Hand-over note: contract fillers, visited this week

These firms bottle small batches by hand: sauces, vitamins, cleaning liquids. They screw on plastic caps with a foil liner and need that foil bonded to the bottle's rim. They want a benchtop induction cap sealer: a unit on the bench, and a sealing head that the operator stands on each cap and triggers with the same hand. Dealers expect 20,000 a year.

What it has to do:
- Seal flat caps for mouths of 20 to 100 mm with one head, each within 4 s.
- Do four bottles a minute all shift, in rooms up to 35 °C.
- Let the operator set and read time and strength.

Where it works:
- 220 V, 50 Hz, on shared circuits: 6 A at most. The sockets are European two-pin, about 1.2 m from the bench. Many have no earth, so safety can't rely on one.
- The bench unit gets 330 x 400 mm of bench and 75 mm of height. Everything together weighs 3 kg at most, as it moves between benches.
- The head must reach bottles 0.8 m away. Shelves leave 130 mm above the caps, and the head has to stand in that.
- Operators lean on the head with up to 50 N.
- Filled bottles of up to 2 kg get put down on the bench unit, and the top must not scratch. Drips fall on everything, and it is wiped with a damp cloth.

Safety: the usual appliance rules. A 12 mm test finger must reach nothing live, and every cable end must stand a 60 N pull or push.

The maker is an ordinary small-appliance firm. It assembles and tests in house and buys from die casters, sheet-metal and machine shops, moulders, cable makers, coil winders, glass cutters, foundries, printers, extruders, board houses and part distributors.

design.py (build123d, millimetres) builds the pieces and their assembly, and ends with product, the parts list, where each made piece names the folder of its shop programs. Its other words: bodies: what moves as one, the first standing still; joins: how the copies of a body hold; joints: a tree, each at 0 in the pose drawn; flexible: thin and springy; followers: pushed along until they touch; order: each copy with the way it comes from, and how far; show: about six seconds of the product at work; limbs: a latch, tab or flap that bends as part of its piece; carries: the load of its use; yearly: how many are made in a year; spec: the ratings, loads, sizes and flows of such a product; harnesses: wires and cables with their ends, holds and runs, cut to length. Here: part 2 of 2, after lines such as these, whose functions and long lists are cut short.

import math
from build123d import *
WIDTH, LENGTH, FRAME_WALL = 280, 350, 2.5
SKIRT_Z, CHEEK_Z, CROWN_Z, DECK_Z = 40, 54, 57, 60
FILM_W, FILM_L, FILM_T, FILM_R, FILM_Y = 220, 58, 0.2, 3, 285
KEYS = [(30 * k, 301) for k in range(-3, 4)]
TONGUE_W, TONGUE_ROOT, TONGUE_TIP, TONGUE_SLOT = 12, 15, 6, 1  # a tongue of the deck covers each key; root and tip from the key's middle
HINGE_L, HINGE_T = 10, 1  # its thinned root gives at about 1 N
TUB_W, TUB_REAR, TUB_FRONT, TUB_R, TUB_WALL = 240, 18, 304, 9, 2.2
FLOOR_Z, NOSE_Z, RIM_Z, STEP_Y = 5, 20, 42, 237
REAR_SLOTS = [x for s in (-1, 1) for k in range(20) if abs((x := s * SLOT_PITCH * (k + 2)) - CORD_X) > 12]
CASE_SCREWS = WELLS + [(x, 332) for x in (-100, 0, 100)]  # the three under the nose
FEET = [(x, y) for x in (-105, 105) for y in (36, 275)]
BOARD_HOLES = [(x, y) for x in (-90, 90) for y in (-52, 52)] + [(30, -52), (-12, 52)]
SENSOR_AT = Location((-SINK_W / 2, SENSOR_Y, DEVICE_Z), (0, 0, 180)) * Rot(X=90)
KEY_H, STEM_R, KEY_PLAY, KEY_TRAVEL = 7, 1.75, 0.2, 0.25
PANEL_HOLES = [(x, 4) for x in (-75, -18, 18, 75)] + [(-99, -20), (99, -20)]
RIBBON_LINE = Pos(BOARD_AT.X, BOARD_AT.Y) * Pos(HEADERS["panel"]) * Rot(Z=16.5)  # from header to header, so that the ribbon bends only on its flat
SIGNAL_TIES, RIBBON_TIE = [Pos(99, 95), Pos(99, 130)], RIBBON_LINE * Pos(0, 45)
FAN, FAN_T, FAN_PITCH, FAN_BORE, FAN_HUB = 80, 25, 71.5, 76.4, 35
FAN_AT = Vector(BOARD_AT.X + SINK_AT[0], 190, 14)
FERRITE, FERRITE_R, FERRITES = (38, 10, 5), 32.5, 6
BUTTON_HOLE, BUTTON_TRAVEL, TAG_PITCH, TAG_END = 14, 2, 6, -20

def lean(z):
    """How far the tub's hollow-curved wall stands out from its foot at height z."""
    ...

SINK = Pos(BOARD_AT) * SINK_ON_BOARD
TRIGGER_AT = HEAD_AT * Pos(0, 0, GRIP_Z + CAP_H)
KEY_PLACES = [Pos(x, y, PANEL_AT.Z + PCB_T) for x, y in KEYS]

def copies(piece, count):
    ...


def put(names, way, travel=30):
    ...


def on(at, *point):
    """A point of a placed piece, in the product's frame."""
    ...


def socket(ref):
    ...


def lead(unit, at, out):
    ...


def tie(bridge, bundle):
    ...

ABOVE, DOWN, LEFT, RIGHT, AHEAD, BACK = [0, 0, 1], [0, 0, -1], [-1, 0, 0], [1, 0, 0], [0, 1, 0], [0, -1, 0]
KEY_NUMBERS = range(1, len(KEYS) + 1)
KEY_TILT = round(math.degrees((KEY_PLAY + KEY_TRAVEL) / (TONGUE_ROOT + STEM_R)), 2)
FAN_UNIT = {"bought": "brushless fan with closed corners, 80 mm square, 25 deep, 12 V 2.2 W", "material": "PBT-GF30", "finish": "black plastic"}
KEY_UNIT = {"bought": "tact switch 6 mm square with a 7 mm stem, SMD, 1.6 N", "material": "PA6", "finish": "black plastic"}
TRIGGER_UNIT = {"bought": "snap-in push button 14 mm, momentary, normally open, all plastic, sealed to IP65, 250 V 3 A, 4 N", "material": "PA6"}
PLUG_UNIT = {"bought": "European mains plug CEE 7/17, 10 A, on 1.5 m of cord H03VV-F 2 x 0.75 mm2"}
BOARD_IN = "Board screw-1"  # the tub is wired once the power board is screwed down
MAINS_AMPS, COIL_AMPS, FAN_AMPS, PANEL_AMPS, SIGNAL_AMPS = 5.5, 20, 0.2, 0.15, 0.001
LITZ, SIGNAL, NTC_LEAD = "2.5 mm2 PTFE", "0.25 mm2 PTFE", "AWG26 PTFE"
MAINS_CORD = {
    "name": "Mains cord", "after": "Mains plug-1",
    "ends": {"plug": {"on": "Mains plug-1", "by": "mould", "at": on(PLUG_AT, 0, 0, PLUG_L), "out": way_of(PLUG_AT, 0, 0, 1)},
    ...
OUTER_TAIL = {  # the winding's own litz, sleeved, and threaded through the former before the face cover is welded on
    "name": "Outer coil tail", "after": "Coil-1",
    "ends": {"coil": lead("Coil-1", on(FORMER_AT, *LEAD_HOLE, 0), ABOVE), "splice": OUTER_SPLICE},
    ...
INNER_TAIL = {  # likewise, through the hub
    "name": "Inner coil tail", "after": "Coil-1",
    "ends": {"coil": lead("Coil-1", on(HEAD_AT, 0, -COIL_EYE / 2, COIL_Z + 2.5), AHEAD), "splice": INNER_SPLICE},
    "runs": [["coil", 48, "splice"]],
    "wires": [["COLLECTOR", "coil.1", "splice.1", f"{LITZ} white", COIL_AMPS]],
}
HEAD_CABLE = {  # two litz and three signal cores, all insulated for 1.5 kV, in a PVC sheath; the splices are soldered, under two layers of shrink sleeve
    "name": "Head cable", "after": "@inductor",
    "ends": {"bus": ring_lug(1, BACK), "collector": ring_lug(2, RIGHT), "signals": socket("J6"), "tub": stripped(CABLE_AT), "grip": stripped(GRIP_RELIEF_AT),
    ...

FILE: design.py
PANEL_RIBBON = {  # pin to pin, so it fits either way round; its wave of slack lets the nose be held 80 up while it is plugged, and the tie keeps it from the fan
    "name": "Panel ribbon", "after": BOARD_IN,
    "ends": {"power": socket("J7"), "panel": {"board": "Panel board-1", "ref": "J1"}},
    "holds": {"tie": tie(RIBBON_TIE, 1.4)},
    "runs": [{"via": ["power", 64, on(RIBBON_LINE, 0, 10, 35), "tie", 140, *[on(RIBBON_LINE, 0, *p) for p in ((62, 24), (80, 48), (100, 38), (114, 25), (130, 25))], "panel"], "cover": "bonded"}],
    "wires": [[net, f"power.{k}", f"panel.{k}", f"AWG24 {colour}", amps] for k, (net, colour, amps) in enumerate(
        (("+5V", "red", PANEL_AMPS), ("GND", "grey", PANEL_AMPS), ("CLK", "grey", SIGNAL_AMPS), ("DIO", "grey", SIGNAL_AMPS)), 1)],
}
FAN_LEAD = {  # taped to the frame's side, so that its slack can't reach the rotor or the lid's air guide
    "name": "Fan lead", "after": BOARD_IN,
    "ends": {"fan": lead("Fan frame-1", on(Pos(FAN_AT), 0, -FAN / 2, FAN_T - 2), BACK), "plug": socket("J8")},
    "holds": {"tape": {"by": "tape", "on": "Fan frame-1", "at": on(Pos(FAN_AT), 15, -FAN / 2 - 1.1, FAN_T - 6), "along": RIGHT}},
    "runs": [{"via": ["fan", 20, "tape", 50, [33, 145, 33], [24, 141, 35], [12, 142, 36], "plug"], "cover": "twisted"}],
    "wires": [["FAN+", "fan.1", "plug.1", "AWG26 red", FAN_AMPS], ["FAN-", "fan.2", "plug.2", "AWG26 black", FAN_AMPS]],
}
SINK_LEAD = {  # its PH plug can't be mistaken for the fan's XH
    "name": "Sink thermistor lead", "after": "Sink screw-1",
    "ends": {"lug": lead("Thermistor-1", on(SINK * SENSOR_AT, 2, -14.5, 0), DOWN), "plug": {"board": "Power board-1", "ref": "J5"}},
    "runs": [["lug", 50, [-16, 118, 18], [-21, 115, 25], [-23, 116, 35], [-22, 123, 38], "plug"]],
    "wires": [[net, f"lug.{k}", f"plug.{k}", f"{NTC_LEAD} white", SIGNAL_AMPS] for k, net in enumerate(("SINK_HEAT", "GND"), 1)],
}

product = {
    "name": "Benchtop induction cap sealer",
    "yearly": 20000,
    "pieces": {
        "Tub": {"folder": "tub", "material": "PP V0", "finish": "#303033 plastic"},
        "Top frame": {"folder": "top_frame", "material": "ABS V0", "finish": "#15161a paint"},  # a hard lacquer, masked off the recesses under film and glass
        "Top plate": {"folder": "top_plate", "material": "soda-lime glass", "finish": "#3a383d paint"},  # toughened once it is cut and its edges are ground
        "Overlay": {"folder": "overlay", "material": "PET", "finish": "#a9a7ad plastic", "flexible": True},  # hard-coated grade
        "Display lens": {"folder": "display_lens", "material": "PC V0", "finish": "clear"},  # hard-coated grade
        "Foot": {"folder": "foot", "material": "rubber", "finish": "black rubber"},
        "Cord relief": {"folder": "cord_relief", "material": "TPE", "finish": "black rubber"},
        "Cable relief": {"folder": "cable_relief", "material": "TPE", "finish": "grey rubber"},
        "Cord clamp": {"folder": "cord_clamp", "material": "PA6 V0", "finish": "white plastic"},
        "Power board": {"folder": "power_board", "material": "FR4", "finish": "green plastic"},
        "Panel board": {"folder": "panel_board", "material": "FR4", "finish": "green plastic"},
        "Heat sink": {"folder": "heat_sink", "material": "aluminium 6063-T6", "finish": "aluminium"},
        "Head body": {"folder": "head_body", "material": "ABS V0", "finish": "#15161a plastic"},
        "Grip cap": {"folder": "grip_cap", "material": "ABS V0", "finish": "#15161a plastic"},
        "Face cover": {"folder": "face_cover", "material": "PBT-GF30 V0", "finish": "#303033 plastic"},
        "Coil former": {"folder": "coil_former", "material": "PBT-GF30 V0", "finish": "#303033 plastic"},
        "Coil": {"folder": "coil", "material": "copper winding", "finish": "copper"},
        "Ferrite": {"folder": "ferrite", "material": "ceramic ferrite MnZn", "finish": "dark grey plastic"},
        "IGBT": {"bought": "IGBT 1350 V 20 A with diode, TO-247", "material": "epoxy", "finish": "black plastic", "grams": 6},
        "Bridge rectifier": {"bought": "bridge rectifier 1000 V 25 A, GBJ", "material": "epoxy", "finish": "black plastic", "grams": 7},
        "Coil terminal": {"bought": "PCB terminal for an M4 ring lug, 9 x 9, four pins, with its screw and spring washer, 30 A", "material": "brass", "finish": "tin", "grams": 3},
        "Insulating pad": {"bought": "thermal pad for TO-247, 22 x 28 x 0.3, 4 kV", "material": "silicone", "finish": "grey rubber", "grams": 0.4},
        "Thermistor": {"bought": "NTC thermistor 10 k in an M3 ring lug", "material": "copper", "finish": "nickel", "grams": 1},
        "Coil thermistor": {"bought": "NTC thermistor 10 k in a flat case 12 x 5 x 3, insulated for 3 kV", "material": "epoxy", "finish": "black plastic", "grams": 1},
        "Fan frame": FAN_UNIT | {"grams": 42},
        "Fan rotor": FAN_UNIT | {"grams": 28},
        "Key switch": KEY_UNIT | {"grams": 0.25},
        "Key stem": KEY_UNIT | {"grams": 0.1},
        "Trigger switch": TRIGGER_UNIT | {"finish": "black plastic", "grams": 4},
        "Trigger button": TRIGGER_UNIT | {"finish": "red plastic", "grams": 1},
        "Mains plug": PLUG_UNIT | {"material": "PVC", "finish": "black plastic", "grams": 58},  # without its cord
        "Plug pin": PLUG_UNIT | {"material": "brass", "finish": "nickel", "grams": 3},
        **{f"{use} screw": {"bought": "TAPPING 2.9x9.5"} for use in ("Case", "Clamp", "Board", "Cap")},
        "Panel screw": {"bought": "TAPPING 2.9x8"},
        "Head screw": {"bought": "TAPPING 2.9x9.5", "material": "stainless steel 304", "finish": "stainless steel"},  # A2 stays cool in the coil's field
        "Fan screw": {"bought": "TAPPING 3.5x32"},
        "Sink screw": {"bought": "ISO7045 M3x8"},
        "Device screw": {"bought": "ISO7045 M3x10"},
        "Lug screw": {"bought": "ISO7045 M3x6"},
        "Wave washer": {"bought": "DIN137 M3"},
    },
    "bodies": {"case": ["Tub-1"], "rotor": ["Fan rotor-1"], "button": ["Trigger button-1"], **{f"stem {k}": [f"Key stem-{k}"] for k in KEY_NUMBERS}},
    "joins": [
        ["Top plate-1", "Top frame-1", "glue"], ["Overlay-1", "Top frame-1", "glue"], ["Display lens-1", "Top frame-1", "glue"],
        ["IGBT-1", "Power board-1", "solder"], ["Bridge rectifier-1", "Power board-1", "solder"],
        ["Coil-1", "Coil former-1", "glue"],  # held by its varnish
        ["Face cover-1", "Coil former-1", "weld"], ["Coil thermistor-1", "Coil-1", "glue"],
        ["Trigger switch-1", "Grip cap-1", "snap"],
        *[[foot, "Tub-1", "snap"] for foot in copies("Foot", len(FEET))],
        *[[terminal, "Power board-1", "solder"] for terminal in copies("Coil terminal", 2)],
        *[[key, "Panel board-1", "solder"] for key in copies("Key switch", len(KEYS))],
        *[[bar, "Coil former-1", "glue"] for bar in copies("Ferrite", FERRITES)],
    ],
    "joints": [
        {"name": "fan", "type": "hinge", "on": "case", "moves": "rotor", "at": list(FAN_AT), "axis": ABOVE},
        {"name": "trigger", "type": "slide", "on": "case", "moves": "button", "at": on(TRIGGER_AT, 0, 0, 0), "axis": DOWN, "range": [0, BUTTON_TRAVEL]},
        *[{"name": f"key {k}", "type": "slide", "on": "case", "moves": f"stem {k}", "at": on(at, 0, 0, KEY_H), "axis": DOWN, "range": [0, KEY_TRAVEL]} for k, at in zip(KEY_NUMBERS, KEY_PLACES)],
    ],
    "limbs": [{"name": f"tongue {k}", "of": "Top frame-1", "at": [x, y - TONGUE_ROOT, DECK_Z - FILM_T - HINGE_T / 2], "axis": LEFT, "range": [0, KEY_TILT],
               "box": [[x - TONGUE_W / 2 - 0.2, y - TONGUE_ROOT, DECK_Z - FRAME_WALL - 0.1], [x + TONGUE_W / 2 + 0.2, y + TONGUE_TIP + 0.2, DECK_Z - FILM_T / 2]]} for k, (x, y) in zip(KEY_NUMBERS, KEYS)],
    "followers": [{"joint": f"key {k}", "between": [f"Key stem-{k}", f"tongue {k}"], "toward": -1} for k in KEY_NUMBERS],
    "harnesses": [MAINS_CORD, OUTER_TAIL, INNER_TAIL, HEAD_CABLE, PANEL_RIBBON, FAN_LEAD, SINK_LEAD],
    "order": [
        {"group": "cooler", "steps": [
            {"put": ["Heat sink-1"]}, put(["Insulating pad-1"], RIGHT), put(["IGBT-1"], RIGHT), put(["Wave washer-1"], RIGHT), put(["Device screw-1"], RIGHT),
            put(["Bridge rectifier-1", "Thermistor-1"], LEFT), put(["Wave washer-2", "Wave washer-3"], LEFT), put(["Device screw-2", "Lug screw-1"], LEFT)]},
        {"group": "power stage", "steps": [
            {"put": ["Power board-1"]}, put(copies("Coil terminal", 2), ABOVE), put(["@cooler"], ABOVE), put(["Wave washer-4", "Wave washer-5"], DOWN), put(copies("Sink screw", 2), DOWN)]},
        {"group": "panel", "steps": [{"put": ["Panel board-1"]}, put(copies("Key switch", len(KEYS)) + copies("Key stem", len(KEYS)), ABOVE)]},
        {"group": "lid", "steps": [
            {"put": ["Top frame-1"]}, put(["Top plate-1"], ABOVE), put(["@panel"], DOWN), put(copies("Panel screw", len(PANEL_HOLES)), DOWN),
            put(["Display lens-1"], ABOVE), put(["Overlay-1"], ABOVE)]},
        {"group": "inductor", "steps": [
            {"put": ["Coil former-1"]}, put(["Coil-1"], DOWN), put(["Face cover-1"], DOWN), put(copies("Ferrite", FERRITES) + ["Coil thermistor-1"], ABOVE)]},
        {"group": "cap", "steps": [{"put": ["Grip cap-1"]}, put(["Trigger switch-1", "Trigger button-1"], ABOVE)]},  # with silicone under the trigger's flange
        {"group": "head", "steps": [
            # The cable is spliced to the open inductor; the body is threaded on over its far end, and then the relief is swung into its notch
            {"put": ["@inductor"]}, put(["Head body-1"], ABOVE), put(copies("Head screw", 3), ABOVE),
            put(["Cable relief-2"], ABOVE), put(["@cap"], ABOVE), put(copies("Cap screw", 2), ABOVE)]},  # the cap on a bead of silicone, which then covers all five screw heads too
        {"put": ["Tub-1"]},
        put(copies("Foot", len(FEET)), DOWN),
        # Each cable goes in through its window, terminals first, until its relief lies on the saddle; the cores are folded back until the board is in
        put(["Cord relief-1"], BACK, 40), put(["Mains plug-1", "Plug pin-1", "Plug pin-2"], ABOVE),
        put(["Cable relief-1"], RIGHT, 45), put(["@head"], ABOVE),
        put(copies("Cord clamp", 2), ABOVE), put(copies("Clamp screw", 4), ABOVE),
        put(["Fan frame-1", "Fan rotor-1"], ABOVE, 40), put(copies("Fan screw", 4), ABOVE, 45),
        put(["@power stage"], ABOVE, 40), put(copies("Board screw", len(BOARD_HOLES)), ABOVE, 45),
        put(["@lid"], ABOVE, 35), put(copies("Case screw", len(CASE_SCREWS)), DOWN, 55),
    ],
    "show": [
        {"move": {"tongue 1": KEY_TILT}, "seconds": 0.3}, {"light": True, "move": {"tongue 1": 0}, "seconds": 0.5},
        {"move": {"tongue 3": KEY_TILT, "fan": 360}, "seconds": 0.5}, {"move": {"tongue 3": 0, "fan": 720}, "seconds": 0.5, "steady": True},
        {"move": {"trigger": BUTTON_TRAVEL, "fan": 1440}, "seconds": 1, "steady": True}, {"move": {"trigger": 0, "fan": 3600}, "seconds": 3, "steady": True},
    ],
    "carries": [{"on": ["Grip cap-1"], "newtons": 50}],
    "spec": {
        "volts": 220, "watts": 1200, "ip": 20, "grams": 2370, "hot": {"Coil-1": 80},  # at 20 A in the coil, caps of 85 and more draw the rated watts, and smaller ones less
        "size": [None, None, 110],
        "mates": [["Mains plug-1", "CEE 7/17"], ["Face cover-1", "flat caps 20 to 100"]],
        "loads": [{"on": end, "newtons": 60, "way": way} for end, ways in (("Cord relief-1", (BACK, AHEAD)), ("Cable relief-1", (RIGHT, LEFT)), ("Cable relief-2", (LEFT, RIGHT))) for way in ways],
        "flows": [{"of": "air", "in": [FAN_AT.X, FAN_AT.Y + 25, FLOOR_Z + 1], "out": [REAR_SLOTS[-15], TUB_REAR - lean(22) + 1, 22]}],
    },
}
